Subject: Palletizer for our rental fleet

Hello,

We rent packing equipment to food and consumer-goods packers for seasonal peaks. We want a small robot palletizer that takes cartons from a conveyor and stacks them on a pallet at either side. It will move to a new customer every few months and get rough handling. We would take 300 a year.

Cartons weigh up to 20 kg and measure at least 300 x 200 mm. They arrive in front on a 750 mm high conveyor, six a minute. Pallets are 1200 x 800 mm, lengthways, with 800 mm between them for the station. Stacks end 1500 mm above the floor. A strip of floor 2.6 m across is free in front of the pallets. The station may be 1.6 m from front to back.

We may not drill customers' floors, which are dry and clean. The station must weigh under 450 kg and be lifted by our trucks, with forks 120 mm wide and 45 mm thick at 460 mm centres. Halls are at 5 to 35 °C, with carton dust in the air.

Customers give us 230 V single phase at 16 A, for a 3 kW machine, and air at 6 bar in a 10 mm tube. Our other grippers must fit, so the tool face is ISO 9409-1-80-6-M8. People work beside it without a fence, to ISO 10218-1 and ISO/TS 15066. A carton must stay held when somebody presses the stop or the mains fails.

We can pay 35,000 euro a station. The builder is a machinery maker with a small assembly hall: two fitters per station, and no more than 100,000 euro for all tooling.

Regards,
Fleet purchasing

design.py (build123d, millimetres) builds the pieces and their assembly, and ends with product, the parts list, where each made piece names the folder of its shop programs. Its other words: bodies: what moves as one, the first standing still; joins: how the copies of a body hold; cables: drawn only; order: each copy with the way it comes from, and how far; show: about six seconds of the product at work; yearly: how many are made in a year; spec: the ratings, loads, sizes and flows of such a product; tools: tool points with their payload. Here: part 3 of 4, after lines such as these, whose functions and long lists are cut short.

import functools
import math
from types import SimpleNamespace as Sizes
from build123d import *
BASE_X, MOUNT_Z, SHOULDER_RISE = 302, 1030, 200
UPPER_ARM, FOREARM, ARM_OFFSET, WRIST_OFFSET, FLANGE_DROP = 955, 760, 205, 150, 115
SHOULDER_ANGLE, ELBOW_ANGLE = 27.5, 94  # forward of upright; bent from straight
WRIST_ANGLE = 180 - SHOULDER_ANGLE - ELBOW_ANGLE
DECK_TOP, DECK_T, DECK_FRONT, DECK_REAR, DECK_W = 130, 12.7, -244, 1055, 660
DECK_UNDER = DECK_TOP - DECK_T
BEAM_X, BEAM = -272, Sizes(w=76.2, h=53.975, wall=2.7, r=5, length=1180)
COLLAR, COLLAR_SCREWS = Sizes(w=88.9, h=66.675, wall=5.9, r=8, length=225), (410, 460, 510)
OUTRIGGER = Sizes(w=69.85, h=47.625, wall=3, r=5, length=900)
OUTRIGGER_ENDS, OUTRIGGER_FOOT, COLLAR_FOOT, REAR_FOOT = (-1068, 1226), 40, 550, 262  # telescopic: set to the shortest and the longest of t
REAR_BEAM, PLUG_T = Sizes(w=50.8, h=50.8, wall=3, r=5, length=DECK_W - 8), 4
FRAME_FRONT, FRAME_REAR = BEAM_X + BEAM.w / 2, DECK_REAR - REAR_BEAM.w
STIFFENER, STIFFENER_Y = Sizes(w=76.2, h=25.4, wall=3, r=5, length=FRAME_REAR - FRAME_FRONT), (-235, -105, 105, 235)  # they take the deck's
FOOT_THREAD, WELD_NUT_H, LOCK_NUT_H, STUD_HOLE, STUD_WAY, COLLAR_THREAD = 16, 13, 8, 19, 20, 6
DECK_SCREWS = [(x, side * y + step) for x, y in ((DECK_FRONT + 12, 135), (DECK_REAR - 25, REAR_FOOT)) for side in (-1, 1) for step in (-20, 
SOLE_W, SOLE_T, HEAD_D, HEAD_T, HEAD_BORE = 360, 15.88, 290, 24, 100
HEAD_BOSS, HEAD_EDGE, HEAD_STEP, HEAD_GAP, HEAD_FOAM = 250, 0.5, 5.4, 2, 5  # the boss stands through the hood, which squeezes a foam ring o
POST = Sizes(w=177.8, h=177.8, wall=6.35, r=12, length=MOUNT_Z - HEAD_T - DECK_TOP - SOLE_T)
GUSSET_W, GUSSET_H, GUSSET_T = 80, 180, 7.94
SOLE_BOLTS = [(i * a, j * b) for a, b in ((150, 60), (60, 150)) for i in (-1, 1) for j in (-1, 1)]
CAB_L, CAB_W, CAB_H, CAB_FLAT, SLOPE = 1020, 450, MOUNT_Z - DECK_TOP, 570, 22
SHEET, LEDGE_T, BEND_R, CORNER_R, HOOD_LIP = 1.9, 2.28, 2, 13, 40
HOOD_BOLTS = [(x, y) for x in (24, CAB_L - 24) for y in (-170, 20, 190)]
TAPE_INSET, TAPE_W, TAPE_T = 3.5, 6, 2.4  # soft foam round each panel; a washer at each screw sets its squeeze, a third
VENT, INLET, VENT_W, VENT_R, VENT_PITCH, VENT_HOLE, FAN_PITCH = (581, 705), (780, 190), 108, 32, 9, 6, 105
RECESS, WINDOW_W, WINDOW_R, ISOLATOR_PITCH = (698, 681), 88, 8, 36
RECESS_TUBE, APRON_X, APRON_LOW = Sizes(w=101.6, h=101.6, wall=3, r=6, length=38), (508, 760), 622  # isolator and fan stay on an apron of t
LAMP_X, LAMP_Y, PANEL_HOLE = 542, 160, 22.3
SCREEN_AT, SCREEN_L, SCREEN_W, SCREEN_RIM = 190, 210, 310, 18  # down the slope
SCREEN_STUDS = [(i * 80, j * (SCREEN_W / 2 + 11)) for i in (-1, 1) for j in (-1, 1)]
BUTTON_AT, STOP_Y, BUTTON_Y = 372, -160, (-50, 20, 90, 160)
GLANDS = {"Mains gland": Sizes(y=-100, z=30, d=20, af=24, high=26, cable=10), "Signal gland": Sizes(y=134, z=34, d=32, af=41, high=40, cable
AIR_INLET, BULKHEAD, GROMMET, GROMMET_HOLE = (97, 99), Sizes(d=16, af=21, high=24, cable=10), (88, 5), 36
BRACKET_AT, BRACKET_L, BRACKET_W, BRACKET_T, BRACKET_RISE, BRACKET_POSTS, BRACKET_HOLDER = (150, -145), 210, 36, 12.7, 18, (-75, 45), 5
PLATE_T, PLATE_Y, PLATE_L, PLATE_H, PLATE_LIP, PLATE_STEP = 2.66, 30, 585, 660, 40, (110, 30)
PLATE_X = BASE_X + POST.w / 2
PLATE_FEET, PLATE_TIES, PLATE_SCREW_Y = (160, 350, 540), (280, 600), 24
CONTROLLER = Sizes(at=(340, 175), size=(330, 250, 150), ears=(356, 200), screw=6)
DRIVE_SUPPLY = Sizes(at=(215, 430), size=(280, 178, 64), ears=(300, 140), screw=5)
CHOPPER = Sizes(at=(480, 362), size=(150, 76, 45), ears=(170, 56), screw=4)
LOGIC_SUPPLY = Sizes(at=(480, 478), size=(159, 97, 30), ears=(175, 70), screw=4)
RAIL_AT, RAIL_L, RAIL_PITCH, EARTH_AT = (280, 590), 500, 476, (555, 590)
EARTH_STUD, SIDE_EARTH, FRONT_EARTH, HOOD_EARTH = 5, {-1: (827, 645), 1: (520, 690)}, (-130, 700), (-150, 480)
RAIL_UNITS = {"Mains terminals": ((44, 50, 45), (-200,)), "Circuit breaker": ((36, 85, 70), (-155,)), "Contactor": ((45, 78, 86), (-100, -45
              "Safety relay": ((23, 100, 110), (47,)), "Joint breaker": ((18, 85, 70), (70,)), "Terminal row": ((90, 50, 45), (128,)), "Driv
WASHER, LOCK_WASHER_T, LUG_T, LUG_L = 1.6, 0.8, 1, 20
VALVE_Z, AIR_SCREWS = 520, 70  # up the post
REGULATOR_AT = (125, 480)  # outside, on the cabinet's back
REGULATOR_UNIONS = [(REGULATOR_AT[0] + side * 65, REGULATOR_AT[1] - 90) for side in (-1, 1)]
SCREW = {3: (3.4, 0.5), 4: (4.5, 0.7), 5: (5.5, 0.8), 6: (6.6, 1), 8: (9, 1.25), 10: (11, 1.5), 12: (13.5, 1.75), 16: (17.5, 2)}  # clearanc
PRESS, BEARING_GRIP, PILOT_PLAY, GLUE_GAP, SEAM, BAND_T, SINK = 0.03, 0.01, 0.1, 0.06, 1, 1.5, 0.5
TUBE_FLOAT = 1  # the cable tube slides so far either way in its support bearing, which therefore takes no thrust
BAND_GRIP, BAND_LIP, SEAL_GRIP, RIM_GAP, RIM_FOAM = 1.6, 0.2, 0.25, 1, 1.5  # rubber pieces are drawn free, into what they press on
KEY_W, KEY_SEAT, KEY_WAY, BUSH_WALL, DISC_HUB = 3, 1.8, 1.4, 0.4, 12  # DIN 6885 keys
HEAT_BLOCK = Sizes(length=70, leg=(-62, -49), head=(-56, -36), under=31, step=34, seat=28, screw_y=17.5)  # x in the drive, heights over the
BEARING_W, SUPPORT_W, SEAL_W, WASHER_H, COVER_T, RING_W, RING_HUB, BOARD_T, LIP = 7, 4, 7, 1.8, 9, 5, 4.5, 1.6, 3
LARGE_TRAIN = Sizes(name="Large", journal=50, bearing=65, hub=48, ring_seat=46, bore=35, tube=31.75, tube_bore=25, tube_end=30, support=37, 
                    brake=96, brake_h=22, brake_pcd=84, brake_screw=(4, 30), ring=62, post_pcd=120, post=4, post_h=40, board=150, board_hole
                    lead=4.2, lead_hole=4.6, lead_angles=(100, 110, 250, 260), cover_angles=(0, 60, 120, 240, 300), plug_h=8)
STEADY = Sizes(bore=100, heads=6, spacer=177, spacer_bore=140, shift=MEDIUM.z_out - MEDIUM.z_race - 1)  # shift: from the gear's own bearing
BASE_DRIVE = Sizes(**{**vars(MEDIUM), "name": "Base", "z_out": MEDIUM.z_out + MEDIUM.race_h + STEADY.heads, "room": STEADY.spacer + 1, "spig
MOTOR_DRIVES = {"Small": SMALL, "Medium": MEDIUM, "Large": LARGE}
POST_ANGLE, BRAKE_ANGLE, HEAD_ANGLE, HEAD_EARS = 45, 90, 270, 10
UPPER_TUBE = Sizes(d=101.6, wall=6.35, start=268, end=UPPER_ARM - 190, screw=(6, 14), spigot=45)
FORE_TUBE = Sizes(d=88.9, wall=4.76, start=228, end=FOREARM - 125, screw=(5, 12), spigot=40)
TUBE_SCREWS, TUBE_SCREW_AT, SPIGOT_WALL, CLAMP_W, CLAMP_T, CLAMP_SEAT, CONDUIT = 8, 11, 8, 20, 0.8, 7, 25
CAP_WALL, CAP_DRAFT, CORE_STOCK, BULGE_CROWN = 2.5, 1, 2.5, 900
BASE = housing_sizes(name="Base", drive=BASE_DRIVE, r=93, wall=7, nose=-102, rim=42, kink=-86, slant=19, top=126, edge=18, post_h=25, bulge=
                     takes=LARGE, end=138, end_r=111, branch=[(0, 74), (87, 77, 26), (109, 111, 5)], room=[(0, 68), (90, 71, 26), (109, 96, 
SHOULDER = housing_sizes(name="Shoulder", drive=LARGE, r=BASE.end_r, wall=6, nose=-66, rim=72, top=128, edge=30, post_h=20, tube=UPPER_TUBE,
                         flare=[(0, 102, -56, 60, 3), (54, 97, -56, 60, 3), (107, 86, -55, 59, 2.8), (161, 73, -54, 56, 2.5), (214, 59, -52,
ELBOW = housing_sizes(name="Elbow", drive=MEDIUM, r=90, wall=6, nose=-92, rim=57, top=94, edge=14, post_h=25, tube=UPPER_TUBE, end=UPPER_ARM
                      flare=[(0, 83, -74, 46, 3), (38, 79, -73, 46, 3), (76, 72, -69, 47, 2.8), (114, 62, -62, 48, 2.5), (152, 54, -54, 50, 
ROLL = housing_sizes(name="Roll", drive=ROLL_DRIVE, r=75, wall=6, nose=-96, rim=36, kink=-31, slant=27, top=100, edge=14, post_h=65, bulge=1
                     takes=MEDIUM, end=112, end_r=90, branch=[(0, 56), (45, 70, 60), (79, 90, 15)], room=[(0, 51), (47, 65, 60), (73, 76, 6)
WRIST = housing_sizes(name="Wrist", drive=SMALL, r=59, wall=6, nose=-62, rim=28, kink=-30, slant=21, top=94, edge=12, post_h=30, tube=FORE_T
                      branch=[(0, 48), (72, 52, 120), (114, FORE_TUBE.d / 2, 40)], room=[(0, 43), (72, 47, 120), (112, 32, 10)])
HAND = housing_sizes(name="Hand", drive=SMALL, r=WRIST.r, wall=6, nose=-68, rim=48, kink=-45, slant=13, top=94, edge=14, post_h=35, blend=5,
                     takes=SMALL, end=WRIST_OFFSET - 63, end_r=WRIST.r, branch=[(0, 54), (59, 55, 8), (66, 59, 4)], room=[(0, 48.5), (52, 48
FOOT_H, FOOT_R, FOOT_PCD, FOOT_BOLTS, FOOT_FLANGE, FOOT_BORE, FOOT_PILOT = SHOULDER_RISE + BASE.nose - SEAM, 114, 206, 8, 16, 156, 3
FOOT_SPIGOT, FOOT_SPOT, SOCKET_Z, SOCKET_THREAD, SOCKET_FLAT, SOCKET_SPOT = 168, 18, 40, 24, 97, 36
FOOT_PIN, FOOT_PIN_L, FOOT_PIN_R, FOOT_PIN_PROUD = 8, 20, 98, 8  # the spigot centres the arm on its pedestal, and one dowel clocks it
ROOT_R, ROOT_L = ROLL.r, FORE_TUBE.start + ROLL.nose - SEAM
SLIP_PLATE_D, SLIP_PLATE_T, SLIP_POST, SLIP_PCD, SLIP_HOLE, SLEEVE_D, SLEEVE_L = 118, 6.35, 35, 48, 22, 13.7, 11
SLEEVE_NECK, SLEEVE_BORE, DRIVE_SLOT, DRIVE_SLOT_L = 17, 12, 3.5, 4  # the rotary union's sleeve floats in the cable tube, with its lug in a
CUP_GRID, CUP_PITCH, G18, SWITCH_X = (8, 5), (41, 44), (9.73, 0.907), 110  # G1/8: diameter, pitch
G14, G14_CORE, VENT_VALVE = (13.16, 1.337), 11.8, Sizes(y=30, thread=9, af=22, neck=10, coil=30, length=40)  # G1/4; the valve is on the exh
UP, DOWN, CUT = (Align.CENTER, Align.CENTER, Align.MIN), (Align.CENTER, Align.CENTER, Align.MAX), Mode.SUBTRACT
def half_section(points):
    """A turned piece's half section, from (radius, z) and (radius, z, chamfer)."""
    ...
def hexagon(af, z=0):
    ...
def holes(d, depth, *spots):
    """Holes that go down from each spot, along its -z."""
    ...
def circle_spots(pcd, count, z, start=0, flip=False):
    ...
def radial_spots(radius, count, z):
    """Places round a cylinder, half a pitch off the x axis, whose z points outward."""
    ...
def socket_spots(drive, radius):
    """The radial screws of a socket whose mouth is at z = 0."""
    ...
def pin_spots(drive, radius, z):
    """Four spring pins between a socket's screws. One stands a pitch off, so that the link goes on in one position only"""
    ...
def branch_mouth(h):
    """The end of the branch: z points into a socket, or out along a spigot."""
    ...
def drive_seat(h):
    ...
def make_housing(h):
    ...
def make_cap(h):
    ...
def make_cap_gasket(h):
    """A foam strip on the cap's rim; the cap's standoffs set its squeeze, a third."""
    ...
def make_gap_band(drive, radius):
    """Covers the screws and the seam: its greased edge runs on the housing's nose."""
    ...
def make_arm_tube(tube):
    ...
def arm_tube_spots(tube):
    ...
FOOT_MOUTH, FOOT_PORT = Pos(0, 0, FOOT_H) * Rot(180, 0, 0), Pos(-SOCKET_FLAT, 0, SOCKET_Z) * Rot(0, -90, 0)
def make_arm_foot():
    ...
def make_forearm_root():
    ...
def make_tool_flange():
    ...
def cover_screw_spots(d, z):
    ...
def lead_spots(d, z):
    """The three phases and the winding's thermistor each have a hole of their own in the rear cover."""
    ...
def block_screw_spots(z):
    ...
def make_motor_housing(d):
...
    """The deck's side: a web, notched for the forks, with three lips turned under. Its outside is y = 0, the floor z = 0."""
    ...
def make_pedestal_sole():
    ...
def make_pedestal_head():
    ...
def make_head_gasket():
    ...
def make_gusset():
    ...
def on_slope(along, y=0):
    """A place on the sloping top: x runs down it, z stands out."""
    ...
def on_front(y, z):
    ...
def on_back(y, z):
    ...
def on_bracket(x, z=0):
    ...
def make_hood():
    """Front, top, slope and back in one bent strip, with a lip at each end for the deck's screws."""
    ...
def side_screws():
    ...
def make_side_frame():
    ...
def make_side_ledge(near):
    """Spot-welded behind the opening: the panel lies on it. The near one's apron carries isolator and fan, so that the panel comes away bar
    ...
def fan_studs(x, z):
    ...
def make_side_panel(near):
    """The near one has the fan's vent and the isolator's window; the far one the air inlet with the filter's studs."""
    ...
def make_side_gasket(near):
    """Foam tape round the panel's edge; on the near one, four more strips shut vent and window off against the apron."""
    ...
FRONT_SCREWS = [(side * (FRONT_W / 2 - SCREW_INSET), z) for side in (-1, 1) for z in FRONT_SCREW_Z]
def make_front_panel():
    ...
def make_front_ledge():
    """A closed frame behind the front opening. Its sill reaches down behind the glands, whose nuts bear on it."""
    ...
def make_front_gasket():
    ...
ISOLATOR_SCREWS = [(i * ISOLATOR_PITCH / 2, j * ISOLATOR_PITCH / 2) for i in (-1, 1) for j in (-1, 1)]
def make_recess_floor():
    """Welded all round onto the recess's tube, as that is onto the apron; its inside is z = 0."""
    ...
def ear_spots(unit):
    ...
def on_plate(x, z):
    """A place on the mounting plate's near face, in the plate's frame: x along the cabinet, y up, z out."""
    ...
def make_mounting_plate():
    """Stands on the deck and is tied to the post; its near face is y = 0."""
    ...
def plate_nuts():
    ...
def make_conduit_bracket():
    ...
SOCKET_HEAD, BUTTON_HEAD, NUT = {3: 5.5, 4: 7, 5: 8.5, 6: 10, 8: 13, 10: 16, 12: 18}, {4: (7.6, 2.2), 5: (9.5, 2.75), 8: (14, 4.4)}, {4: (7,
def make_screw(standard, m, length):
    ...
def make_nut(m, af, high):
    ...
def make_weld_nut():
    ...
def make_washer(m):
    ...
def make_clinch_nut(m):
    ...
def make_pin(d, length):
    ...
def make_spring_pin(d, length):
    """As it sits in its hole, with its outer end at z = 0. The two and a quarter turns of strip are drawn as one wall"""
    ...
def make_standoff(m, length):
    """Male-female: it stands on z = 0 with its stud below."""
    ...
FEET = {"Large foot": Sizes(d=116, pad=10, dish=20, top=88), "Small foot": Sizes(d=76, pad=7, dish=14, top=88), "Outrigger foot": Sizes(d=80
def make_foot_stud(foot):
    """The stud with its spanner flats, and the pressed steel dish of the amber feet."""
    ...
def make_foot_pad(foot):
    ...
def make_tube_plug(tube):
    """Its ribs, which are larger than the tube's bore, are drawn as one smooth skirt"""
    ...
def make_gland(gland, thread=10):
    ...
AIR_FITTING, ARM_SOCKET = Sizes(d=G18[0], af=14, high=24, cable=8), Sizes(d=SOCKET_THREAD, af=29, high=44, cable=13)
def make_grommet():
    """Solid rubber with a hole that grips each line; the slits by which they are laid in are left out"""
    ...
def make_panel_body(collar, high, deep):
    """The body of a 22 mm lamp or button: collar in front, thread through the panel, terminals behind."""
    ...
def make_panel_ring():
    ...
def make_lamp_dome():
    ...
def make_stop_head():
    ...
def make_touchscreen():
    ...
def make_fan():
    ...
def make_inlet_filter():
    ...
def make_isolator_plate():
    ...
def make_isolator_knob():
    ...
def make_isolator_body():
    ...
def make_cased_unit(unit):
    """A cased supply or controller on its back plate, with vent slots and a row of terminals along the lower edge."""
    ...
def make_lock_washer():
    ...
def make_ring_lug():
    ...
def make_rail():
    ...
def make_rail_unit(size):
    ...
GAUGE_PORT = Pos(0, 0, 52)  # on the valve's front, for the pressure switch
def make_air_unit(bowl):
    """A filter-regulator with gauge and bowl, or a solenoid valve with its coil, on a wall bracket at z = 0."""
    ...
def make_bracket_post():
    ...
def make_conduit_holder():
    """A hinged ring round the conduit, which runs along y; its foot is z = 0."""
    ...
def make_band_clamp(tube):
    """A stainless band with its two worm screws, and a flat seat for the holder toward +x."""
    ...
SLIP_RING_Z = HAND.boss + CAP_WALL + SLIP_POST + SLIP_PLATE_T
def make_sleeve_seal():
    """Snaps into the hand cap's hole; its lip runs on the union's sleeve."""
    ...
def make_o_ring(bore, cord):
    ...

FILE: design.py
def make_vent_valve():
    """Its seat lies in the thread; the air comes in by the holes in the hexagon. The poppet is drawn shut"""
    v = VENT_VALVE
    with BuildPart() as valve:
        extrude(hexagon(v.af), v.neck)
        revolve(half_section([(3, -v.thread), (G14[0] / 2, -v.thread, 0.7), (G14[0] / 2, 1), (0, 1), (0, 0), (3, 0)]), Axis.Z)
        revolve(half_section([(0, v.neck), (v.coil / 2, v.neck, 1), (v.coil / 2, v.length - 3, 1), (6, v.length - 3), (6, v.length, 0.5), (0, v.length)]), Axis.Z)
        holes(4, 6, *radial_spots(v.af / 2, 6, v.neck / 2))
    return valve.part


def make_vacuum_switch():
    with BuildPart() as switch:
        extrude(hexagon(14), 5)
        Cylinder(G18[0] / 2, 6, align=DOWN)
        revolve(half_section([(0, 5), (8, 5), (8, 20, 1), (0, 20)]), Axis.Z)
    return switch.part


# ================================================================ where each copy stands, what holds it, and how it goes in
PIECES, SHAPES, SPOTS, BODIES, JOINS = {}, {}, {}, {"frame": []}, []
X, Y, Z = Vector(1, 0, 0), Vector(0, 1, 0), Vector(0, 0, 1)
STEEL, SHEET_STEEL, ALLOY, CAST_ALLOY = "mild steel S235", "steel DC01", "aluminium 6061-T6", "aluminium A356"
WHITE, BLACK, GREY = "#eceff3 paint", "#1b1c1e paint", "#75736f paint"


def frame(origin, z, y):
    return Location(Plane(origin, x_dir=Vector(y).cross(Vector(z)), z_dir=z))


def axis_of(spot):
    return Plane(spot).z_dir


def xyz(vector):
    return [round(value, 4) + 0 for value in vector]


def made(name, shape, material, finish):
    PIECES[name], SHAPES[name] = {"folder": name.lower().replace(" ", "_"), "material": material, "finish": finish}, shape
    return name


def bought(name, shape, what, material=None, finish=None, grams=None, threads=None):
    words = {"bought": what, "material": material, "finish": finish, "grams": grams, "threads": threads}
    PIECES[name], SHAPES[name] = {key: value for key, value in words.items() if value}, shape
    return name


def thread(male, d, start, end, pitch=None, at=Location()):
    ends = [xyz((at * Pos(0, 0, z)).position) for z in (start, end)]
    return {"male": male, "d": d, "pitch": pitch or SCREW[d][1], "from": ends[0], "to": ends[1]}


def place(piece, body, *spots):
    known = SPOTS.setdefault(piece, [])
    names = [f"{piece}-{len(known) + k}" for k in range(1, len(spots) + 1)]
    known.extend(spots)
    BODIES.setdefault(body, []).extend(names)
    return names


def join(kind, these, that):
    JOINS.extend([this, that[0], kind] for this in these)


def put(names, way=None, travel=60):
    return [{"put": names, "from": xyz(way), "travel": travel} if way else {"put": names}]


def group(name, steps, way=None, travel=60):
    return [{"group": name, "steps": steps}] + put(["@" + name], way, travel)


def fit(piece, body, spots, travel=60):
    """Places copies that each go in along their own z; those that are parallel share a step."""
    ways = {}
    for name, spot in zip(place(piece, body, *spots), spots):
        ways.setdefault(tuple(xyz(axis_of(spot))), []).append(name)
    return [step for way, names in ways.items() for step in put(names, way, travel)]


def screws(standard, m, length, body, spots, finish=None):
    kind = {"ISO4762": "Cap screw", "ISO7380": "Button screw", "ISO10642": "Countersunk screw", "ISO4026": "Set screw"}[standard]
    piece = bought(f"{kind} M{m}x{length}", lambda: make_screw(standard, m, length), f"{standard} M{m}x{length}", finish=finish)
    return fit(piece, body, spots, length + 5)


def washed_screws(m, length, spots):
    return fit(bought(f"Washer M{m}", lambda: make_washer(m), f"ISO7089 M{m}"), "frame", spots, 10) + screws("ISO4762", m, length, "frame", [spot * Pos(0, 0, WASHER) for spot in spots])


def nuts(m, spots):
    return fit(bought(f"Locking nut M{m}", lambda: make_nut(m, *NUT[m]), f"ISO10511 M{m}"), "frame", spots, 15)


def clinch_nuts(m, spots, sheet):
    names = place(bought(f"Clinch nut M{m}", lambda: make_clinch_nut(m), f"CLINCH M{m}"), "frame", *spots)
    join("press", names, sheet)
    return put(names, axis_of(spots[0]), 5)


def earth_point(spot, thickness, sheet):
    """A stud whose head is flush with the sheet's far face, at spot; the paint is masked round it."""
    stud, face = place(bought("Earth stud", lambda: make_pin(EARTH_STUD, 12), f"STUD M{EARTH_STUD}x12", finish=GREY), "frame", spot), spot * Pos(0, 0, thickness)
    join("press", stud, sheet)
    steps = put(stud, -axis_of(spot), 15) + fit(bought("Earth lock washer", make_lock_washer, "DIN 6798 A serrated lock washer M5", "spring steel", "zinc steel"), "frame", [face], 15)
    steps += fit(bought("Earth lug", make_ring_lug, "crimp ring terminal M5 for the earth wire", "copper", "nickel"), "frame", [face * Pos(0, 0, LOCK_WASHER_T)], 15)
    return steps + nuts(EARTH_STUD, [face * Pos(0, 0, LOCK_WASHER_T + LUG_T)])


def standoffs(m, length, body, spots):
    piece = bought(f"Standoff M{m}x{length}", lambda: make_standoff(m, length), f"male-female hexagon standoff M{m} x {length}", "brass", "brass",
                   threads=[thread(True, m, 0, -2 * m), thread(False, m, length, length - 2 * m - 2)])
    return fit(piece, body, spots, 2 * m + 5)


def copies(piece):
    shape = SHAPES[piece]()
    return [spot * shape for spot in SPOTS[piece]]


FLIP = Rot(180, 0, 0)


# ---------------------------------------------------------------- base
def weld_nut(x, y, z, onto):
    piece = bought("Weld nut", make_weld_nut, "DIN 929 weld nut M16", "steel", BLACK, threads=[thread(False, FOOT_THREAD, 0, WELD_NUT_H)])
    nut = place(piece, "frame", Pos(x, y, z - WELD_NUT_H))
    join("weld", nut, onto)
    return put(nut, -Z, 20)


def levelling_foot(kind, x, y, z):
    """The station stands free, on its pads' grip alone. A hard stop may still lift a foot, until brakes and top speed are matched anew."""
    foot, what = FEET[kind], f"levelling foot M16, {FEET[kind].d} mm, with non-slip pad"
    stud = bought(f"{kind} stud", lambda: make_foot_stud(foot), what, "steel", "zinc steel", threads=[thread(True, FOOT_THREAD, foot.top, (foot.dish + 8 if foot.dish else foot.pad) + 7)])
    pad = bought(f"{kind} pad", lambda: make_foot_pad(foot), what, "rubber PU" if foot.dish else "rubber NBR", "#e8962a rubber" if foot.dish else "black rubber")
    lock = bought("Lock nut", lambda: make_nut(FOOT_THREAD, 24, LOCK_NUT_H), "ISO4035 M16")
    parts = place(stud, "frame", Pos(x, y, 0)) + place(pad, "frame", Pos(x, y, 0))
    return group(f"{kind} {len(SPOTS[stud])}", put(parts) + put(place(lock, "frame", Pos(x, y, z - WELD_NUT_H - LOCK_NUT_H)), Z, 55), -Z, 50)


def tube_piece(name, tube, drillings, finish=BLACK):
    return made(name, lambda: make_box_tube(tube, *drillings), STEEL, finish)


def plug(name, tube, spot):
    piece = bought(name, lambda: make_tube_plug(tube), f"ribbed tube plug {tube.w:.0f} x {tube.h:.0f}", "HDPE", "black plastic")
    return place(piece, "frame", spot)

def base_steps():
    beam_z, rear_x, rear_z = DECK_UNDER - BEAM.h / 2, DECK_REAR - REAR_BEAM.w / 2, DECK_UNDER - REAR_BEAM.h / 2
    deck = place(made("Deck", make_deck, STEEL, BLACK), "frame", Pos(0, 0, DECK_UNDER))
    beam = place(tube_piece("Front beam", BEAM, BEAM_HOLES), "frame", frame((BEAM_X, -BEAM.length / 2, beam_z), Y, Z))
    rear = place(tube_piece("Rear beam", REAR_BEAM, REAR_BEAM_HOLES), "frame", frame((rear_x, -REAR_BEAM.length / 2, rear_z), Y, Z))
    ribs = place(tube_piece("Stiffener", STIFFENER, []), "frame", *[frame((FRAME_FRONT, y, DECK_UNDER - STIFFENER.h / 2), X, Z) for y in STIFFENER_Y])
    skirts = place(made("Skirt", make_skirt, STEEL, BLACK), "frame", *[Pos((FRAME_FRONT + FRAME_REAR) / 2, 0, 0) * Rot(0, 0, turn) * Pos(0, -DECK_W / 2, 0) for turn in (0, 180)])
    join("weld", beam + rear + ribs + skirts, deck)
    welding = put(deck) + put(beam + rear, -Z) + put(ribs, -Z) + put(skirts, -Z)
    feet = [("Large foot", BEAM_X, 0, beam_z - BEAM.h / 2, beam)] + [("Large foot", rear_x, side * REAR_FOOT, rear_z - REAR_BEAM.h / 2, rear) for side in (-1, 1)]
    fitting = []
    play = (BEAM.w - OUTRIGGER.w) / 2 - BEAM.wall  # the set screws press the outrigger to the rear wall, the load to the top
    for side, end in zip((-1, 1), OUTRIGGER_ENDS):
        collar_at = frame((BEAM_X + COLLAR_SHIFT, side * COLLAR_FROM, beam_z + COLLAR_SHIFT), Y * side, Z * side)
        collar = place(tube_piece("Collar" if side > 0 else "Near collar", COLLAR, COLLAR_HOLES[side]), "frame", collar_at)
        join("weld", collar, beam)
        welding += put(collar, Y * side, COLLAR.length + 10)
        feet.append(("Small foot", BEAM_X + COLLAR_SHIFT, side * COLLAR_FOOT, beam_z + COLLAR_SHIFT - COLLAR.h / 2, collar))
        leg_at = frame((BEAM_X + play, end, beam_z + play), -Y * side, Z)
        leg = place(tube_piece("Outrigger", OUTRIGGER, OUTRIGGER_HOLES), "frame", leg_at)
        foot_at, cap = (BEAM_X + play, end - side * OUTRIGGER_FOOT, beam_z + play - OUTRIGGER.h / 2), plug("Outrigger plug", OUTRIGGER, leg_at)
        join("press", cap, leg)
        steps = put(leg) + weld_nut(*foot_at, leg) + put(cap, Y * side, 20) + levelling_foot("Outrigger foot", *foot_at)
        fitting += group(f"outrigger {leg[0][-1]}", steps, Y * side, 450)
        fitting += screws("ISO4026", COLLAR_THREAD, 10, "frame", [frame((BEAM_X + play - OUTRIGGER.w / 2 - 10, side * y, beam_z + COLLAR_SHIFT), -X, Z) for y in COLLAR_SCREWS], "blackened steel")
        cap = plug("Beam plug", REAR_BEAM, frame((rear_x, side * REAR_BEAM.length / 2, rear_z), -Y * side, Z))
        join("press", cap, rear)
        fitting += put(cap, Y * side, 20)
    for kind, *at, onto in feet:
        welding += weld_nut(*at, onto)
        fitting += levelling_foot(kind, *at)
    return welding + fitting + screws("ISO7380", 8, 12, "frame", [Pos(x, y, DECK_TOP) for x, y in DECK_SCREWS], "zinc steel")


# ---------------------------------------------------------------- pedestal and controls
POST_AT, PLATE_AT, CABINET = Pos(BASE_X, 0, DECK_TOP + SOLE_T), Pos(PLATE_X, PLATE_Y, DECK_TOP), Pos(0, 0, DECK_TOP)
CASED = {"Controller": (CONTROLLER, "robot controller 24 V 120 W with field bus and safety inputs", 7500),
         "Drive supply": (DRIVE_SUPPLY, "enclosed power supply 230 V to 48 V 3000 W", 4000), "Logic supply": (LOGIC_SUPPLY, "enclosed power supply 230 V to 24 V 320 W", 700),
         "Brake chopper": (CHOPPER, "shunt regulator for a 48 V bus, opening at 54 V, with braking resistor, 200 W in the mean and 3 kW for 1.5 s, and thermal cut-out", 600)}
RAIL_NAMES = {"Mains terminals": ("row of 2 mains and 5 earth spring terminals", 150), "Circuit breaker": ("two-pole circuit breaker 230 V C16", 230), "Contactor": ("safety contactor 48 V DC 80 A, coil 24 V", 520),
              "Safety relay": ("two-channel safety relay 24 V, one contact that opens at once and four after 1.2 s", 210), "Terminal row": ("row of 12 three-level spring terminals", 260),
              "Power terminal": ("one-pole power distribution block 125 A, with one 35 mm2 and six 16 mm2 screw clamps", 140),
              "Drive breaker": ("one-pole circuit breaker 48 V DC C40", 120), "Control breaker": ("one-pole circuit breaker 24 V DC C10", 120),
              "Joint breaker": ("one-pole circuit breaker 48 V DC C2", 120)}
VALVE, REGULATOR = POST_AT * frame((-POST.w / 2, 0, VALVE_Z), -X, Z), frame((CAB_L, REGULATOR_AT[0], DECK_TOP + REGULATOR_AT[1]), X, Z)


def air_unit(name, what, grams, spot, screw, threads=None):
    steps = fit(bought(name, lambda: make_air_unit(spot is REGULATOR), what, "aluminium", "light grey paint", grams, threads), "frame", [spot])
    return steps + screws("ISO4762", 6, screw, "frame", [spot * Pos(side * AIR_SCREWS / 2, 0, 3) for side in (-1, 1)])


def on_rail(x):
    return PLATE_AT * on_plate(RAIL_AT[0] + x, RAIL_AT[1])


def pedestal_steps():
    sole = place(made("Pedestal sole", make_pedestal_sole, STEEL, GREY), "frame", Pos(BASE_X, 0, DECK_TOP))
    post = place(tube_piece("Pedestal post", POST, POST_HOLES, GREY), "frame", POST_AT)
    head = place(made("Pedestal head", make_pedestal_head, STEEL, GREY), "frame", Pos(BASE_X, 0, MOUNT_Z - HEAD_T))
    gussets = place(made("Gusset", make_gusset, STEEL, GREY), "frame", *[POST_AT * Rot(0, 0, 90 * k) * Pos(POST.w / 2, GUSSET_T / 2, 0) * Rot(90, 0, 0) for k in range(4)])
    join("weld", sole + head + gussets, post)
    join("weld", gussets, sole)
    steps = group("pedestal", put(sole) + put(post, Z) + put(gussets, Z) + put(head, Z), Z)
    steps += screws("ISO4762", 12, 30, "frame", [POST_AT * Pos(x, y, 0) for x, y in SOLE_BOLTS])
    pin = place(bought("Foot pin", lambda: make_pin(FOOT_PIN, FOOT_PIN_L), f"ISO2338 {FOOT_PIN}x{FOOT_PIN_L}"), "frame", Pos(BASE_X, FOOT_PIN_R, MOUNT_Z + FOOT_PIN_PROUD - FOOT_PIN_L))
    join("press", pin, head)
    gasket = place(bought("Head gasket", make_head_gasket, f"self-adhesive soft EPDM foam strip 15 x {HEAD_FOAM}, cut to length", "foam", "black rubber"), "frame", Pos(BASE_X, 0, MOUNT_Z - HEAD_STEP))
    join("glue", gasket, head)
    what = "3/2 solenoid valve G1/4, normally open, 24 V 3 W, with an 8 mm outlet and a G1/8 gauge port at its inlet"
    steps += put(pin + gasket, Z, 20) + air_unit("Air valve", what, 360, VALVE, 10, [thread(False, G18[0], 0, -8, G18[1], GAUGE_PORT)])
    switch = bought("Pressure switch", make_vacuum_switch, "pressure switch G1/8 with sealing ring, 24 V", "brass", "nickel", 20, pipe(0, -6))
    return steps + fit(switch, "frame", [VALVE * GAUGE_PORT], 12)


def control_steps():
    plate = place(made("Mounting plate", make_mounting_plate, SHEET_STEEL, "zinc steel"), "frame", PLATE_AT)
    steps = put(plate) + earth_point(PLATE_AT * on_plate(*EARTH_AT) * Pos(0, 0, -PLATE_T), PLATE_T, plate)
    for m, spots in plate_nuts():
        steps += clinch_nuts(m, [PLATE_AT * on_plate(*spot) * Pos(0, 0, -PLATE_T) * FLIP for spot in spots], plate)
    for name, (unit, what, grams) in CASED.items():
        at = PLATE_AT * on_plate(*unit.at)
        steps += fit(bought(name, lambda unit=unit: make_cased_unit(unit), what, "aluminium", "aluminium", grams), "frame", [at])
        steps += screws("ISO4762", unit.screw, 10 if unit.screw > 5 else 8, "frame", [at * Pos(x, y, 2) for x, y in ear_spots(unit)])
    rail = place(bought("Rail", make_rail, "top-hat rail EN 60715 35 x 7.5", "steel", "zinc steel"), "frame", on_rail(0))
    steps += put(rail, -Y) + screws("ISO7380", 5, 8, "frame", [on_rail(side * RAIL_PITCH / 2) * Pos(0, 0, 1) for side in (-1, 1)])
    for name, (size, places) in RAIL_UNITS.items():
        units = place(bought(name, lambda size=size: make_rail_unit(size), RAIL_NAMES[name][0], "PA6", "light grey plastic", RAIL_NAMES[name][1]), "frame", *map(on_rail, places))
        join("snap", units, rail)
        steps += put(units, -Y, 20)
    steps = group("controls", steps, Z)
    steps += washed_screws(8, 16, [PLATE_AT * Pos(x, PLATE_SCREW_Y, PLATE_T) for x in PLATE_FEET])
    return steps + washed_screws(6, 12, [PLATE_AT * Pos(PLATE_T, PLATE_SCREW_Y, z) * Rot(0, 90, 0) for z in PLATE_TIES])


# ---------------------------------------------------------------- cabinet
def on_side(side, x, z, depth=0):
    """A place on the near (-1) or far (1) side, depth inside it; its z points out."""
    return frame((x, side * (CAB_W / 2 - depth), DECK_TOP + z), Y * side, Z)


def on_panel(y, z):
    return CABINET * on_front(y, z) * Pos(0, 0, WASHER)


def side_sheet(side, outer, thickness):
    return Pos(0, side * (CAB_W / 2 - outer - thickness / 2) + thickness / 2, DECK_TOP) * Rot(90, 0, 0)


LAMPS, STOP_AT = [CABINET * Pos(LAMP_X, y, CAB_H) for y in (-LAMP_Y, LAMP_Y)], CABINET * on_slope(BUTTON_AT, STOP_Y)
BUTTONS = {name: CABINET * on_slope(BUTTON_AT, y) for name, y in zip(("Start", "Pause", "Reset", "Release"), BUTTON_Y)}
SCREEN, TRAY, DEVICE_DEEP = CABINET * on_slope(SCREEN_AT), on_side(-1, *RECESS, SHEET + LEDGE_T + RECESS_TUBE.length), 45
FAN_AT = on_side(-1, *VENT, SHEET + LEDGE_T)
BULKHEAD_WORDS = "push-in bulkhead union M16 for 10 mm tube", "brass", "nickel"
BRACKET_CLIP = CABINET * on_bracket(BRACKET_HOLDER, BRACKET_RISE + BRACKET_T) * Rot(0, 0, -90)


def panel_device(name, what, spot, collar, high, finish, grams, top=None):
    """A 22 mm lamp or button, drawn to the sheet by its ring."""
    parts = place(bought(name, lambda: make_panel_body(collar, high, DEVICE_DEEP), what, "PA6", finish, grams, [thread(True, 22, 0, -14, 1)]), "frame", spot)
    if top:
        parts += place(bought(top[0], top[1], what, "PC", top[2]), "frame", spot)
    ring = bought("Device ring", make_panel_ring, "fixing ring M22x1", "PA6", "black plastic", threads=[thread(False, 22, -SHEET, -SHEET - 6, 1)])
    return put(parts, axis_of(spot)) + put(place(ring, "frame", spot), -axis_of(spot), 50)


def gland_steps(name, gland, spot, what, material, finish, wall=SHEET):
    body = bought(name, lambda: make_gland(gland), what, material, finish, threads=[thread(True, gland.d, 0, -10, 1.5)])
    nut = bought(f"{name} nut", lambda: make_nut(gland.d, gland.af, 5), f"lock nut M{gland.d}x1.5", material, finish, threads=[thread(False, gland.d, 0, 5, 1.5)])
    return fit(body, "frame", [spot], 15) + fit(nut, "frame", [spot * Pos(0, 0, -wall) * FLIP], 12)


def conduit_holder(name, colour):
    return bought(name, make_conduit_holder, f"{colour} swivelling conduit holder NW 25 with M6 stud", "PA6", f"{colour} plastic", threads=[thread(True, 6, 0, 1 - CLAMP_SEAT)])


def vent_steps(unit, face, thickness, sheet):
    """A fan or filter on four studs that are pressed into the sheet; face is the sheet's outside."""
    spots = [face * Pos(x, y, 0) for x, y in fan_studs(0, 0)]
    studs = place(bought("Clinch stud", lambda: make_pin(4, 12), "STUD M4x12", finish=GREY), "frame", *[spot * FLIP for spot in spots])
    join("press", studs, sheet)
    return put(studs, axis_of(face), 15) + fit(unit, "frame", [face * Pos(0, 0, -thickness) * FLIP]) + nuts(4, [spot * Pos(0, 0, -thickness - 4) * FLIP for spot in spots])


def apron_steps(ledge):
    """Isolator and fan belong to the shell: no live lead goes to a loose panel."""
    tube, floor = place(tube_piece("Isolator recess", RECESS_TUBE, [], GREY), "frame", TRAY), place(made("Recess floor", make_recess_floor, SHEET_STEEL, GREY), "frame", TRAY)
    join("weld", ledge + floor, tube)
    fan = bought("Fan", make_fan, "fan 120 x 25, 24 V 4 W", "PBT-GF30", "black plastic", 160)
    return put(tube, Y) + put(floor, Y) + vent_steps(fan, FAN_AT * Pos(0, 0, LEDGE_T), LEDGE_T, ledge) + isolator_steps()


def shell_steps():
    hood = place(made("Hood", make_hood, SHEET_STEEL, GREY), "frame", CABINET)
    front = place(made("Front ledge", make_front_ledge, SHEET_STEEL, GREY), "frame", frame((SHEET, 0, DECK_TOP), X, Z))
    join("weld", front, hood)
    steps = put(hood) + group("front ledge", put(front) + clinch_nuts(5, [frame((SHEET + LEDGE_T, y, DECK_TOP + z), X, Z) for y, z in FRONT_SCREWS], front), X, 10)
    for side, name in ((-1, "Near ledge"), (1, "Side ledge")):
        rim = place(made("Side frame", make_side_frame, SHEET_STEEL, GREY), "frame", side_sheet(side, 0, SHEET))
        ledge = place(made(name, lambda side=side: make_side_ledge(side < 0), SHEET_STEEL, GREY), "frame", side_sheet(side, SHEET, LEDGE_T))
        join("weld", ledge, rim)
        join("weld", rim, hood)
        fitting = put(ledge) + clinch_nuts(5, [on_side(side, x, z, SHEET + LEDGE_T) * FLIP for x, z in side_screws()], ledge) + put(rim, Y * side)
        steps += group(f"side {rim[0][-1]}", fitting + (apron_steps(ledge) if side < 0 else []), Y * side, 110)
    steps += earth_point(frame((CAB_L, HOOD_EARTH[0], DECK_TOP + HOOD_EARTH[1]), -X, Z), SHEET, hood)
    grommet = place(bought("Grommet", make_grommet, "split sealing grommet for a 36 mm hole, with ways of 13, 8 and 5 mm, IP54", "rubber EPDM", "black rubber"), "frame", CABINET * Pos(*GROMMET, CAB_H))
    join("snap", grommet, hood)
    steps += put(grommet, Z, 10)
    for name, gland in GLANDS.items():
        steps += gland_steps(name, gland, CABINET * on_front(gland.y, gland.z), f"cable gland M{gland.d}x1.5", "PA6", "black plastic", SHEET + LEDGE_T)
    for spot in REGULATOR_UNIONS:
        steps += gland_steps("Air inlet", BULKHEAD, CABINET * on_back(*spot), *BULKHEAD_WORDS)
    steps += air_unit("Filter regulator", "filter-regulator G1/4 with gauge, automatic drain and lockable shut-off and dump valve, 10 bar", 620, REGULATOR, 16)
    steps += nuts(6, [REGULATOR * Pos(side * AIR_SCREWS / 2, 0, -SHEET) * FLIP for side in (-1, 1)])
    for spot in LAMPS:
        steps += panel_device("Lamp", "dome signal lamp 24 V 1 W, 22 mm", spot, 44, 14, "black plastic", 45, ("Lamp dome", make_lamp_dome, "#d9dde0 plastic"))
    steps += panel_device("Stop button", "red mushroom emergency stop for a 22 mm hole, latching, two NC contacts 24 V", STOP_AT, 29, 11, "black plastic", 70, ("Stop head", make_stop_head, "#c8161d plastic"))
    for (name, spot), colour in zip(BUTTONS.items(), ("green", "white", "blue", "yellow")):
        steps += panel_device(f"{name} button", f"{colour} push button 22 mm, " + ("with guard ring, 48 V, 1 NO" if name == "Release" else "24 V, 1 NO"), spot, 29, 11, f"{colour} plastic", 40)
    screen = bought("Touchscreen", make_touchscreen, "panel touchscreen 13.3 inch, 24 V 20 W", "aluminium", "black plastic", 2600, [thread(True, 4, 0, -10, at=Pos(x, y, 0)) for x, y in SCREEN_STUDS])
    steps += fit(screen, "frame", [SCREEN]) + nuts(4, [SCREEN * Pos(x, y, -SHEET) * FLIP for x, y in SCREEN_STUDS])
    steps += fit(bought("Bracket post", make_bracket_post, "aluminium spacer 18 x 18 for M6", "aluminium", "aluminium"), "frame", [CABINET * on_bracket(x) for x in BRACKET_POSTS])
    holder = conduit_holder("Bracket holder", "light grey")
    steps += fit(made("Conduit bracket", make_conduit_bracket, ALLOY, "aluminium"), "frame", [CABINET * on_bracket(0, BRACKET_RISE)]) + fit(holder, "frame", [BRACKET_CLIP], 15)
    steps += screws("ISO4762", 6, 40, "frame", [CABINET * on_bracket(x, BRACKET_RISE + BRACKET_T) for x in BRACKET_POSTS])
    steps += nuts(6, [CABINET * on_bracket(x, -SHEET) * FLIP for x in BRACKET_POSTS])
    return group("cabinet", steps, Z, CAB_H + 20) + washed_screws(8, 16, [CABINET * Pos(x, y, SHEET) for x, y in HOOD_BOLTS])


def isolator_steps():
    what = "two-pole rotary isolator switch 230 V 25 A, with shrouded terminals and a red knob on a yellow 48 mm plate"
    switch = bought("Isolator", make_isolator_body, what, "PA6", "black plastic", 130, [thread(False, 4, -SHEET, -SHEET - 10, at=Pos(x, y, 0)) for x, y in ISOLATOR_SCREWS])
    front = place(bought("Isolator plate", make_isolator_plate, what, "PA6", "#e3b81e plastic"), "frame", TRAY) + place(bought("Isolator knob", make_isolator_knob, what, "PA6", "#b3181c plastic"), "frame", TRAY)
    join("press", front[1:], front)
    return put(place(switch, "frame", TRAY), Y, 10) + put(front, -Y) + screws("ISO7380", 4, 12, "frame", [TRAY * Pos(x, y, 5) for x, y in ISOLATOR_SCREWS])


def seal_steps(name, shape, spot, heads, panel):
    """Foam tape and spacing washers are stuck onto a panel's inside; heads are the places of its screws."""
    tape = place(bought(name, shape, f"self-adhesive soft EPDM foam tape {TAPE_W} x {TAPE_T}, cut to length", "foam", "black rubber"), "frame", spot)
    washers = place(bought("Washer M6", lambda: make_washer(6), "ISO7089 M6"), "frame", *[head * Pos(0, 0, -SHEET) * FLIP for head in heads])
    join("glue", tape + washers, panel)
    return put(tape + washers, -axis_of(heads[0]), 10)


def panel_steps():
    """The panels stand a washer's thickness proud, on their foam. Only an earth wire goes to each, long enough to set the panel aside, and to the front one the air tube too."""
    steps = []
    for side, name in ((-1, "Near panel"), (1, "Far panel")):
        panel = place(made(name, lambda side=side: make_side_panel(side < 0), SHEET_STEEL, GREY), "frame", side_sheet(side, -WASHER, SHEET))
        heads = [on_side(side, x, z, -WASHER) for x, z in side_screws()]
        fitting = put(panel) + earth_point(frame(on_side(side, *SIDE_EARTH[side], -WASHER).position, -Y * side, -Z), SHEET, panel)
        fitting += seal_steps(f"{name} gasket", lambda side=side: make_side_gasket(side < 0), side_sheet(side, SHEET - WASHER, TAPE_T), heads, panel)
        if side > 0:
            fitting += vent_steps(bought("Inlet filter", make_inlet_filter, "fan filter 120 mm with mat", "ABS", "black plastic"), on_side(side, *INLET, -WASHER), SHEET, panel)
        steps += group(name, fitting, Y * side, 40) + screws("ISO7380", 5, 8, "frame", heads, "blackened steel")
    face, heads = frame((-WASHER, 0, DECK_TOP), X, Z), [on_panel(y, z) for y, z in FRONT_SCREWS]
    panel = place(made("Front panel", make_front_panel, SHEET_STEEL, GREY), "frame", face)
    fitting = put(panel) + earth_point(face * Pos(*FRONT_EARTH), SHEET, panel) + seal_steps("Front panel gasket", make_front_gasket, face * Pos(0, 0, SHEET), heads, panel)
    fitting += gland_steps("Air inlet", BULKHEAD, on_panel(*AIR_INLET), *BULKHEAD_WORDS)
    return steps + group("Front panel", fitting, -X, 20) + screws("ISO7380", 5, 8, "frame", heads, "blackened steel")


# ---------------------------------------------------------------- arm
def leaning(angle):
    return Z.rotate(Axis.Y, -angle)


ALONG_UPPER, ALONG_FORE = leaning(SHOULDER_ANGLE), leaning(SHOULDER_ANGLE + ELBOW_ANGLE)
SHOULDER_AT = Vector(BASE_X, 0, MOUNT_Z + SHOULDER_RISE)
ELBOW_AT = SHOULDER_AT + ALONG_UPPER * UPPER_ARM
WRIST_AT = ELBOW_AT + ALONG_FORE * FOREARM
HAND_AT = WRIST_AT + Y * WRIST_OFFSET
FRAMES = {"Base": frame(SHOULDER_AT, Z, Y), "Shoulder": frame(SHOULDER_AT + Y * ARM_OFFSET, Y, ALONG_UPPER), "Elbow": frame(ELBOW_AT + Y * ARM_OFFSET, Y, -ALONG_UPPER),
          "Roll": frame(ELBOW_AT, -ALONG_FORE, Y), "Wrist": frame(WRIST_AT, -Y, -ALONG_FORE), "Hand": frame(HAND_AT, Z, -Y)}
FOOT_AT, ROOT_AT = Pos(BASE_X, 0, MOUNT_Z), frame(ELBOW_AT + ALONG_FORE * (SEAM - ROLL.nose), ALONG_FORE, Y)
FLANGE_AT, GRIPPER = frame(HAND_AT - Z * (SEAM - HAND.nose), -Z, Y), Pos(HAND_AT - Z * FLANGE_DROP)


def axis_sizes(name, h, body, output, mouth, radius, **words):
    """An axis: the housing and its body, the body that its output flange belongs to, and the socket that takes that flange."""
    return Sizes(name=name, h=h, body=body, output=output, mouth=mouth, radius=radius, seat=FRAMES[h.name] * drive_seat(h), **words)


def socket_of(h):
    return FRAMES[h.name] * branch_mouth(h), h.end_r


AXES = [axis_sizes("base", BASE, "turret", "frame", FOOT_AT * FOOT_MOUTH, BASE.r, axis=Z, limit=180, pose=0, speed=120),
        axis_sizes("shoulder", SHOULDER, "upper arm", "turret", *socket_of(BASE), axis=-Y, limit=180, pose=SHOULDER_ANGLE, speed=120),
        axis_sizes("elbow", ELBOW, "upper arm", "elbow link", *socket_of(ROLL), axis=-Y, limit=160, pose=ELBOW_ANGLE, speed=150),
        axis_sizes("forearm roll", ROLL, "elbow link", "forearm", ROOT_AT, ROOT_R, axis=ALONG_FORE, limit=180, pose=0, speed=180),
        axis_sizes("wrist", WRIST, "forearm", "hand", *socket_of(HAND), axis=-Y, limit=180, pose=WRIST_ANGLE, speed=180),
        axis_sizes("tool roll", HAND, "hand", "tool", FLANGE_AT, HAND.r, axis=Z, limit=360, pose=0, speed=180)]
LINKS = ["frame", "turret", "upper arm", "elbow link", "forearm", "hand", "tool"]
# rated and peak torque at the joint, N m: the motor's through the gear at 0.7, or the gear's own limit where that is lower; grams of flexspline, circular spline, wave generator, outer ring, inner ring
RATINGS = {"Small": (87, 204, (120, 205, 120, 450, 275)), "Roll": (87, 204, (220, 400, 250, 750, 560)), "Medium": (380, 800, (400, 750, 510, 1410, 1100)),
           "Large": (935, 1147, (690, 1450, 1150, 2770, 2030))}
MOTORS = {"Small": (1.25, 270, 112), "Medium": (4.5, 920, 367), "Large": (8.3, 1560, 680)}  # rated torque, N m; grams of stator and rotor
BRAKES, BEARINGS = {"Small": (2, 250, 25), "Large": (12, 800, 70)}, {"Small": ("6806", 24, "6703", 4), "Large": ("6810", 52, "6706", 8)}


def bearing(name, number, bore, outside, width, grams, spot, inner_body, outer_body):
    what = f"ball bearing {number} 2RS, {bore} x {outside} x {width}"
    rings = [bought(f"{name} {ring} ring", lambda outer=outer: make_bearing_ring(bore, outside, width, outer), what, "steel", "steel", grams * share)
             for ring, outer, share in (("inner", False, 0.25), ("outer", True, 0.75))]
    return place(rings[0], inner_body, spot) + place(rings[1], outer_body, spot)


def motor_steps(a):
    """The motor cartridge. Its stator, rotor and rear cover are the same in every drive with that motor."""
    d, t, rotor, out = a.h.drive.gear, a.h.drive.train, f"{a.name} rotor", axis_of(a.seat)
    at, m = (lambda z: a.seat * Pos(0, 0, z)), MOTOR_DRIVES[d.motor]
    (torque, stator_grams, rotor_grams), (hold, brake_grams, disc_grams), (number, bearing_grams, support_number, support_grams) = MOTORS[d.motor], BRAKES[t.name], BEARINGS[t.name]
    motor = f"frameless torque motor {d.stator} x {d.stack}, 48 V, {torque} N m, with winding thermistor"
    a.shaft = shaft = place(made(f"{d.name} rotor shaft", lambda: make_rotor_shaft(d), "alloy steel 42CrMo4", "steel"), rotor, a.seat)
    magnets = place(bought(f"{m.name} rotor", lambda: make_rotor(m), motor, "steel", "dark grey paint", rotor_grams), rotor, a.seat)
    front, back = (bearing(f"{t.name} rotor bearing", number, t.journal, t.bearing, BEARING_W, bearing_grams, at(z), rotor, a.body) for z in (d.z_wall, d.z_cover + 1.5 - BEARING_W))
    circlip = bought(f"{t.name} circlip", lambda: make_circlip(t.clip), f"shaft circlip DIN 471 {t.journal} x {t.clip.t}, groove {t.clip.groove} x {t.clip.slot}", "spring steel", "blackened steel")
    PIECES[circlip]["flexible"] = True
    clip = place(circlip, rotor, at(d.z_clip))
    support = bearing(f"{t.name} tube bearing", support_number, t.tube_end, t.support, SUPPORT_W, support_grams, at(d.z_ring - RING_W), a.output, rotor)
    housing = place(made(f"{d.name} motor housing", lambda: make_motor_housing(d), ALLOY, "aluminium"), a.body, a.seat)
    stator = place(bought(f"{m.name} stator", lambda: make_stator(m), motor, "steel", "copper", stator_grams), a.body, a.seat)
    cover = place(made(f"{m.name} rear cover", lambda: make_rear_cover(m), ALLOY, "aluminium"), a.body, a.seat)
    washer = place(bought(f"{t.name} wave washer", lambda: make_wave_washer(t), f"bearing preload wave washer for a {t.bearing} mm bore, 3 mm free", "spring steel", "blackened steel"), a.body, at(d.z_cover + 1.5 - BEARING_W - WASHER_H))
    seal = place(bought(f"{t.name} shaft seal", lambda: make_shaft_seal(t), f"radial shaft seal {t.journal} x {t.bearing} x {SEAL_W}", "rubber NBR", "black rubber"), a.body, at(d.z_seal))
    what = f"thin spring-applied brake {hold} N m, 24 V, bore {t.hub} with keyway"
    brake = place(bought(f"{t.name} brake", lambda: make_brake(t), what, "steel", "zinc steel", brake_grams, [thread(False, 3, 0, -6, at=spot) for spot in head_screw_spots(t, -t.brake_h)]), a.body, at(d.z_brake))
    disc = place(bought(f"{t.name} brake disc", lambda: make_brake_disc(t), what, "steel", "steel", disc_grams), rotor, at(d.z_brake))
    ring = place(bought(f"{t.name} motor ring", lambda: make_encoder_ring(t, False), f"magnetic encoder ring {t.ring} x {t.ring_seat}, absolute over one turn", "aluminium", "dark grey plastic"), rotor, at(d.z_ring))
    head = place(bought(f"{t.name} encoder head", lambda: make_encoder_head(t), f"twin absolute magnetic encoder head 5 V for {t.ring} mm rings, with serial output", "PA6", "black plastic"), a.body, at(d.z_brake - t.brake_h))
    keys = place(bought(f"{t.name} key", lambda: make_key(t), f"parallel key DIN6885 A {KEY_W} x {KEY_W} x {t.key}", "steel C45", "steel"), rotor, *[a.seat * spot for spot in key_spots(d)])
    bushes = place(bought(f"{t.name} lead bush", lambda: make_lead_bush(t), f"heat-stabilised nylon sleeve, {t.lead_hole} mm bore", "PA6", "white plastic"), a.body, *[a.seat * spot for spot in lead_spots(d, d.z_brake)])
    a.motor, aside = stator + magnets, axis_of(a.seat * key_spots(d)[0])
    join("glue", magnets + support[1:] + ring, shaft)
    join("glue", stator + front[1:], housing)
    join("glue", bushes, cover)
    join("press", front[:1] + back[:1] + keys + disc, shaft)
    join("press", seal, housing)
    join("snap", clip, shaft)
    spindle = put(shaft) + put(magnets, out, 80) + put(front, out) + put(clip, out, d.z_out) + put(back, -out) + put(support, -out, 10)
    steps = put(housing) + put(stator, -out) + group(f"{a.name} shaft", spindle, -out, 130) + put(washer, -out) + put(cover, -out) + put(seal, out) + put(keys, aside, 5)
    steps += screws("ISO4762", *d.cover_screw, a.body, [a.seat * spot for spot in cover_screw_spots(d, d.z_brake)]) + put(bushes, -out, 15) + put(brake + disc, -out)
    steps += screws("ISO4762", *t.brake_screw, a.body, [a.seat * spot for spot in circle_spots(t.brake_pcd, 3, d.z_brake - t.brake_h, BRAKE_ANGLE, flip=True)])
    return steps + put(ring, -out, 15) + put(head, -out, 15) + screws("ISO4762", 3, 8, a.body, [at(d.z_brake - t.brake_h) * spot for spot in head_screw_spots(t, -3)])


def gear_name(d):
    return f"strain wave reducer, hat type size {d.size}, {d.ratio} to 1, with crossed roller bearing"


def gear_o_ring(a, seal, body, travel, lift=0):
    bore, cord, z = seal
    return put(place(bought(f"O-ring {bore}x{cord}", lambda: make_o_ring(bore, cord), f"ORING {bore}x{cord}"), body, a.seat * Pos(0, 0, z + lift)), axis_of(a.seat), travel)

def steady_steps(a, turned):
    """The base's second bearing. Its inner ring finds its own centre as the output's screws are drawn up."""
    d, out, lift = a.h.drive.gear, axis_of(a.seat), Pos(0, 0, STEADY.shift)
    what = f"crossed roller bearing for a size {d.size} reducer, {STEADY.bore} x {d.od}, with through holes in both rings"
    spacer = place(made("Bearing spacer", make_bearing_spacer, "steel C45", "steel"), a.body, a.seat)
    rings = place(bought("Steady bearing outer ring", lambda: make_output_bearing_outer(d), what, "steel", "steel", 1410), a.body, a.seat * lift)
    rings += place(bought("Steady bearing inner ring", lambda: make_steady_bearing_inner(d), what, "steel", "steel", 1200), a.output, turned * lift)
    return put(spacer, out, 60) + put(rings, out, 40) + gear_o_ring(a, gear_seals(d)[1], a.output, 10, d.race_h)


def joint_steps(a, casting):
    """Motor, gear, output and board go into the casting. All screws of the arm and the gripper are set with threadlocker."""
    h, d, g, t, out = a.h, a.h.drive, a.h.drive.gear, a.h.drive.train, axis_of(a.seat)
    turned, grams, (brim_seal, spline_seal) = a.mouth * Pos(0, 0, -d.z_out), RATINGS[g.name][2], gear_seals(g)
    steps = casting + group(f"{a.name} motor", motor_steps(a), out, d.z_out + 110)
    gear = lambda name, shape, share, threads=None: bought(f"{g.name} {name}", lambda: shape(g), gear_name(g), "steel", "steel", grams[share], threads)
    a.hat, a.spline = place(gear("flexspline", make_flexspline, 0), a.body, a.seat), place(gear("circular spline", make_circular_spline, 1), a.output, turned)
    tapped = [thread(False, d.out_bolt[0], 0, 3 - d.race_h, at=spot) for spot in circle_spots(d.out_pcd, d.bolts, d.z_spline)]
    rings = place(gear("output bearing outer ring", make_output_bearing_outer, 3), a.body, a.seat) + place(gear("output bearing inner ring", make_output_bearing_inner, 4, tapped), a.output, turned)
    a.cam = place(gear("wave generator", make_wave_generator, 2), f"{a.name} rotor", a.seat)
    join("press", a.cam, a.shaft)  # it enters by the flexspline's toothed end, while the press bears on the shaft's rear end
    steps += gear_o_ring(a, brim_seal, a.body, d.z_out) + put(a.hat + rings + a.spline, out, d.z_out)
    steps += put(a.cam, out, d.z_out - d.z_spline + 3) + gear_o_ring(a, spline_seal, a.output, d.z_out - d.z_spline) + (steady_steps(a, turned) if d is BASE_DRIVE else [])
    heads = d.z_race + d.race_h + STEADY.shift * (d is BASE_DRIVE)
    steps += screws("ISO4762", *d.bolt, a.body, [a.seat * spot for spot in circle_spots(d.pcd, d.bolts, heads, 180 / d.bolts)])
    a.flange = place(made(f"{d.name} output flange", lambda: make_output_flange(d), "aluminium 7075-T6", "aluminium"), a.output, turned)
    tube, ring_at = place(made(f"{d.name} cable tube", lambda: make_cable_tube(d), ALLOY, "aluminium"), a.output, turned), turned * Pos(0, 0, d.z_ring - RING_W - TUBE_FLOAT)
    join("glue", a.flange, tube)
    steps += group(f"{a.name} output", put(a.flange) + put(tube, -out, 15), out, d.z_out - d.z_tube + 20)
    steps += screws("ISO4762", *d.out_bolt, a.output, [turned * spot for spot in circle_spots(d.out_pcd, d.bolts, d.z_out + d.floor)])
    what = f"magnetic encoder ring {t.ring} x {t.tube_end}, absolute, with set-screw hub"
    steps += put(place(bought(f"{t.name} output ring", lambda: make_encoder_ring(t, True), what, "aluminium", "dark grey plastic", threads=[thread(False, 3, 0, -4, at=ring_screw_spot(t))]), a.output, ring_at), -out, 20)
    steps += screws("ISO4026", 3, 4, a.output, [ring_at * ring_screw_spot(t)], "blackened steel")
    if t is LARGE_TRAIN:
        back = a.seat * Pos(0, 0, d.z_brake) * FLIP
        block = place(made("Heat block", make_heat_block, "aluminium 6063-T6", "aluminium"), a.body, back)
        pad = place(bought("Heat pad", make_heat_pad, "self-adhesive insulating gap pad 70 x 20 x 1.5, 5 W/mK", "silicone", "grey rubber"), a.body, back)
        join("glue", pad, block)
        steps += put(block, -out) + screws("ISO4762", 4, 35, a.body, [back * spot for spot in block_screw_spots(HEAT_BLOCK.seat)]) + put(pad, -out, 10)
    steps += standoffs(t.post, t.post_h, a.body, post_spots(a, d.z_brake))
    steps += fit(made(f"{t.name} driver board", lambda: make_driver_board(t), "FR4", "green plastic"), a.body, [a.seat * Pos(0, 0, d.z_board) * FLIP])
    return steps + standoffs(t.post, h.post_h, a.body, post_spots(a, d.z_board - BOARD_T))


def post_spots(a, z):
    return [a.seat * spot for spot in circle_spots(a.h.drive.train.post_pcd, 4, z, POST_ANGLE, flip=True)]


def cap_steps(a):
    """The caps go on last, when the links are joined and the harness is threaded and plugged in."""
    h, t, spot = a.h, a.h.drive.train, FRAMES[a.h.name]
    cap = place(made(f"{h.name} cap", lambda: make_cap(h), "ABS", "black plastic"), a.body, spot)
    gasket = place(bought(f"{h.name} cap gasket", lambda: make_cap_gasket(h), f"self-adhesive closed-cell EPDM foam strip {CAP_WALL} x {RIM_FOAM}, cut to length", "foam", "black rubber"), a.body, spot)
    join("glue", gasket, cap)
    steps, wells = put(cap) + put(gasket, -axis_of(spot), 10), post_spots(a, h.seat - h.boss - CAP_WALL)
    if h is not HAND:
        return group(f"{a.name} cap", steps, axis_of(spot), 100) + screws("ISO4762", t.post, 2 * t.post + 2, a.body, wells, "blackened steel")
    seal = place(bought("Sleeve seal", make_sleeve_seal, f"sealing grommet for a {SLIP_HOLE} mm hole and a {SLEEVE_NECK} mm shaft", "rubber NBR", "black rubber"), a.body, spot * Pos(0, 0, h.top))
    join("snap", seal, cap)
    return group(f"{a.name} cap", steps + put(seal, Z, 10), Z, 100) + standoffs(t.post, SLIP_POST, a.body, wells) + slip_ring_steps()


def socket_steps(a):
    """A link is pushed home on the output flange and pinned: the sprung pins take the shear without play, the screws hold it tight, and the band is stretched over both.
    To part the joint, the pins are driven on into the flange, until they are clear of the socket."""
    d, (dia, length) = a.h.drive, a.h.drive.pin
    pin = bought(f"Spring pin {dia}x{length}", lambda: make_spring_pin(dia, length), f"coiled spring pin ISO 8748 {dia} x {length}, heavy duty", "spring steel", "blackened steel")
    steps = fit(pin, a.output, [a.mouth * spot for spot in pin_spots(d, a.radius - BAND_T - 0.5, d.socket / 2)], length + 5)
    join("press", [name for step in steps for name in step["put"]], a.flange)
    steps += screws("ISO10642", *d.radial, a.output, [a.mouth * spot * Pos(0, 0, -SINK) for spot in socket_spots(d, a.radius)])
    band = place(made(f"Gap band {2 * a.radius}", lambda: make_gap_band(d, a.radius), "rubber EPDM", "#e6e9ee rubber"), a.output, a.mouth)
    join("press", band, a.socket)
    return steps + [{"put": band, "in_place": "opened"}]


def tube_steps(name, tube, body, at, first, second):
    """The tube is bonded and screwed to the spigots of the two castings."""
    part = place(made(name, lambda: make_arm_tube(tube), ALLOY, WHITE), body, at)
    join("glue", first + second, part)
    steps = put(first) + put(part, axis_of(at)) + put(second, axis_of(at))
    return part, steps + screws("ISO10642", *tube.screw, body, [at * spot * Pos(0, 0, -SINK) for spot in arm_tube_spots(tube)])


UPPER_TUBE_AT, FORE_TUBE_AT = FRAMES["Shoulder"] * branch_mouth(SHOULDER), ROOT_AT * Pos(0, 0, ROOT_L)
# name, tube, body, its start, the holders' angle round the tube, and how far each is swivelled
DRESS = [("Upper arm", UPPER_TUBE, "upper arm", frame(UPPER_TUBE_AT.position, ALONG_UPPER, Y), -45, (-26, 0)), ("Forearm", FORE_TUBE, "forearm", FORE_TUBE_AT, -112, (-26, 32))]


def clamp_spots(tube, start, angle, swivels):
    clamps = [start * Pos(0, 0, z) * Rot(0, 0, angle) for z in (CLAMP_W / 2, tube.end - tube.start - CLAMP_W / 2)]
    return clamps, [spot * Pos(tube.d / 2 + CLAMP_SEAT, 0, 0) * Rot(0, 90, 0) * Rot(0, 0, 90 + swivel) for spot, swivel in zip(clamps, swivels)]


def arm_steps():
    j1, j2, j3, j4, j5, j6 = AXES
    casting = {a.h.name: place(made(f"{a.h.name} housing", lambda h=a.h: make_housing(h), CAST_ALLOY, WHITE), a.body, FRAMES[a.h.name]) for a in AXES}
    j1.socket = place(made("Arm foot", make_arm_foot, CAST_ALLOY, WHITE), "frame", FOOT_AT)
    j2.socket, j3.socket, j5.socket = casting["Base"], casting["Roll"], casting["Hand"]
    j4.socket = place(made("Forearm root", make_forearm_root, CAST_ALLOY, WHITE), "forearm", ROOT_AT)
    j6.socket = place(made("Tool flange", make_tool_flange, ALLOY, "#e4e7ea paint"), "tool", FLANGE_AT)
    connector = bought("Arm connector", lambda: make_gland(ARM_SOCKET), "keyed circular connector M24 with plug: 4 x 30 A in two pairs, earth and 7 signal poles", "brass", "nickel", 120, [thread(True, SOCKET_THREAD, 0, -10, 1.5)])
    steps = put(j1.socket, Z) + screws("ISO4762", 10, 35, "frame", [FOOT_AT * spot for spot in circle_spots(FOOT_PCD, FOOT_BOLTS, FOOT_FLANGE, 180 / FOOT_BOLTS)]) + fit(connector, "frame", [FOOT_AT * FOOT_PORT], 20)
    upper_tube, upper = tube_steps("Upper arm tube", UPPER_TUBE, "upper arm", UPPER_TUBE_AT, casting["Shoulder"], casting["Elbow"])
    fore_tube, fore = tube_steps("Forearm tube", FORE_TUBE, "forearm", FORE_TUBE_AT, j4.socket, casting["Wrist"])
    steps += group("turret", joint_steps(j1, put(casting["Base"])), Z) + socket_steps(j1)
    steps += group("upper arm", joint_steps(j3, joint_steps(j2, upper)), Y) + socket_steps(j2)
    steps += group("elbow link", joint_steps(j4, put(casting["Roll"])), -Y) + socket_steps(j3)
    steps += group("forearm", joint_steps(j5, fore), ALONG_FORE) + socket_steps(j4)
    steps += group("hand", joint_steps(j6, put(casting["Hand"])), Y) + socket_steps(j5)
    steps += put(j6.socket, -Z) + socket_steps(j6) + [step for a in AXES for step in cap_steps(a)]
    for (name, tube, body, *where), part in zip(DRESS, (upper_tube, fore_tube)):
        (clamps, holders), seat = clamp_spots(tube, *where), Pos(tube.d / 2 + CLAMP_SEAT, 0, 0) * Rot(0, 90, 0)
        piece = bought(f"{name} clamp", lambda tube=tube: make_band_clamp(tube), f"worm-drive band clip {tube.d:.0f} mm with M6 seat", "stainless steel", "stainless steel", 95, [thread(False, 6, 0, -CLAMP_SEAT, at=seat)])
        PIECES[piece]["flexible"] = True
        bands = place(piece, body, *clamps)
        join("clamp", bands, part)
        steps += [{"put": bands, "in_place": "opened"}] + fit(conduit_holder("Arm holder", "black"), body, holders, 12)
    return steps


SLIP_AT = FRAMES["Hand"] * Pos(0, 0, SLIP_RING_Z)
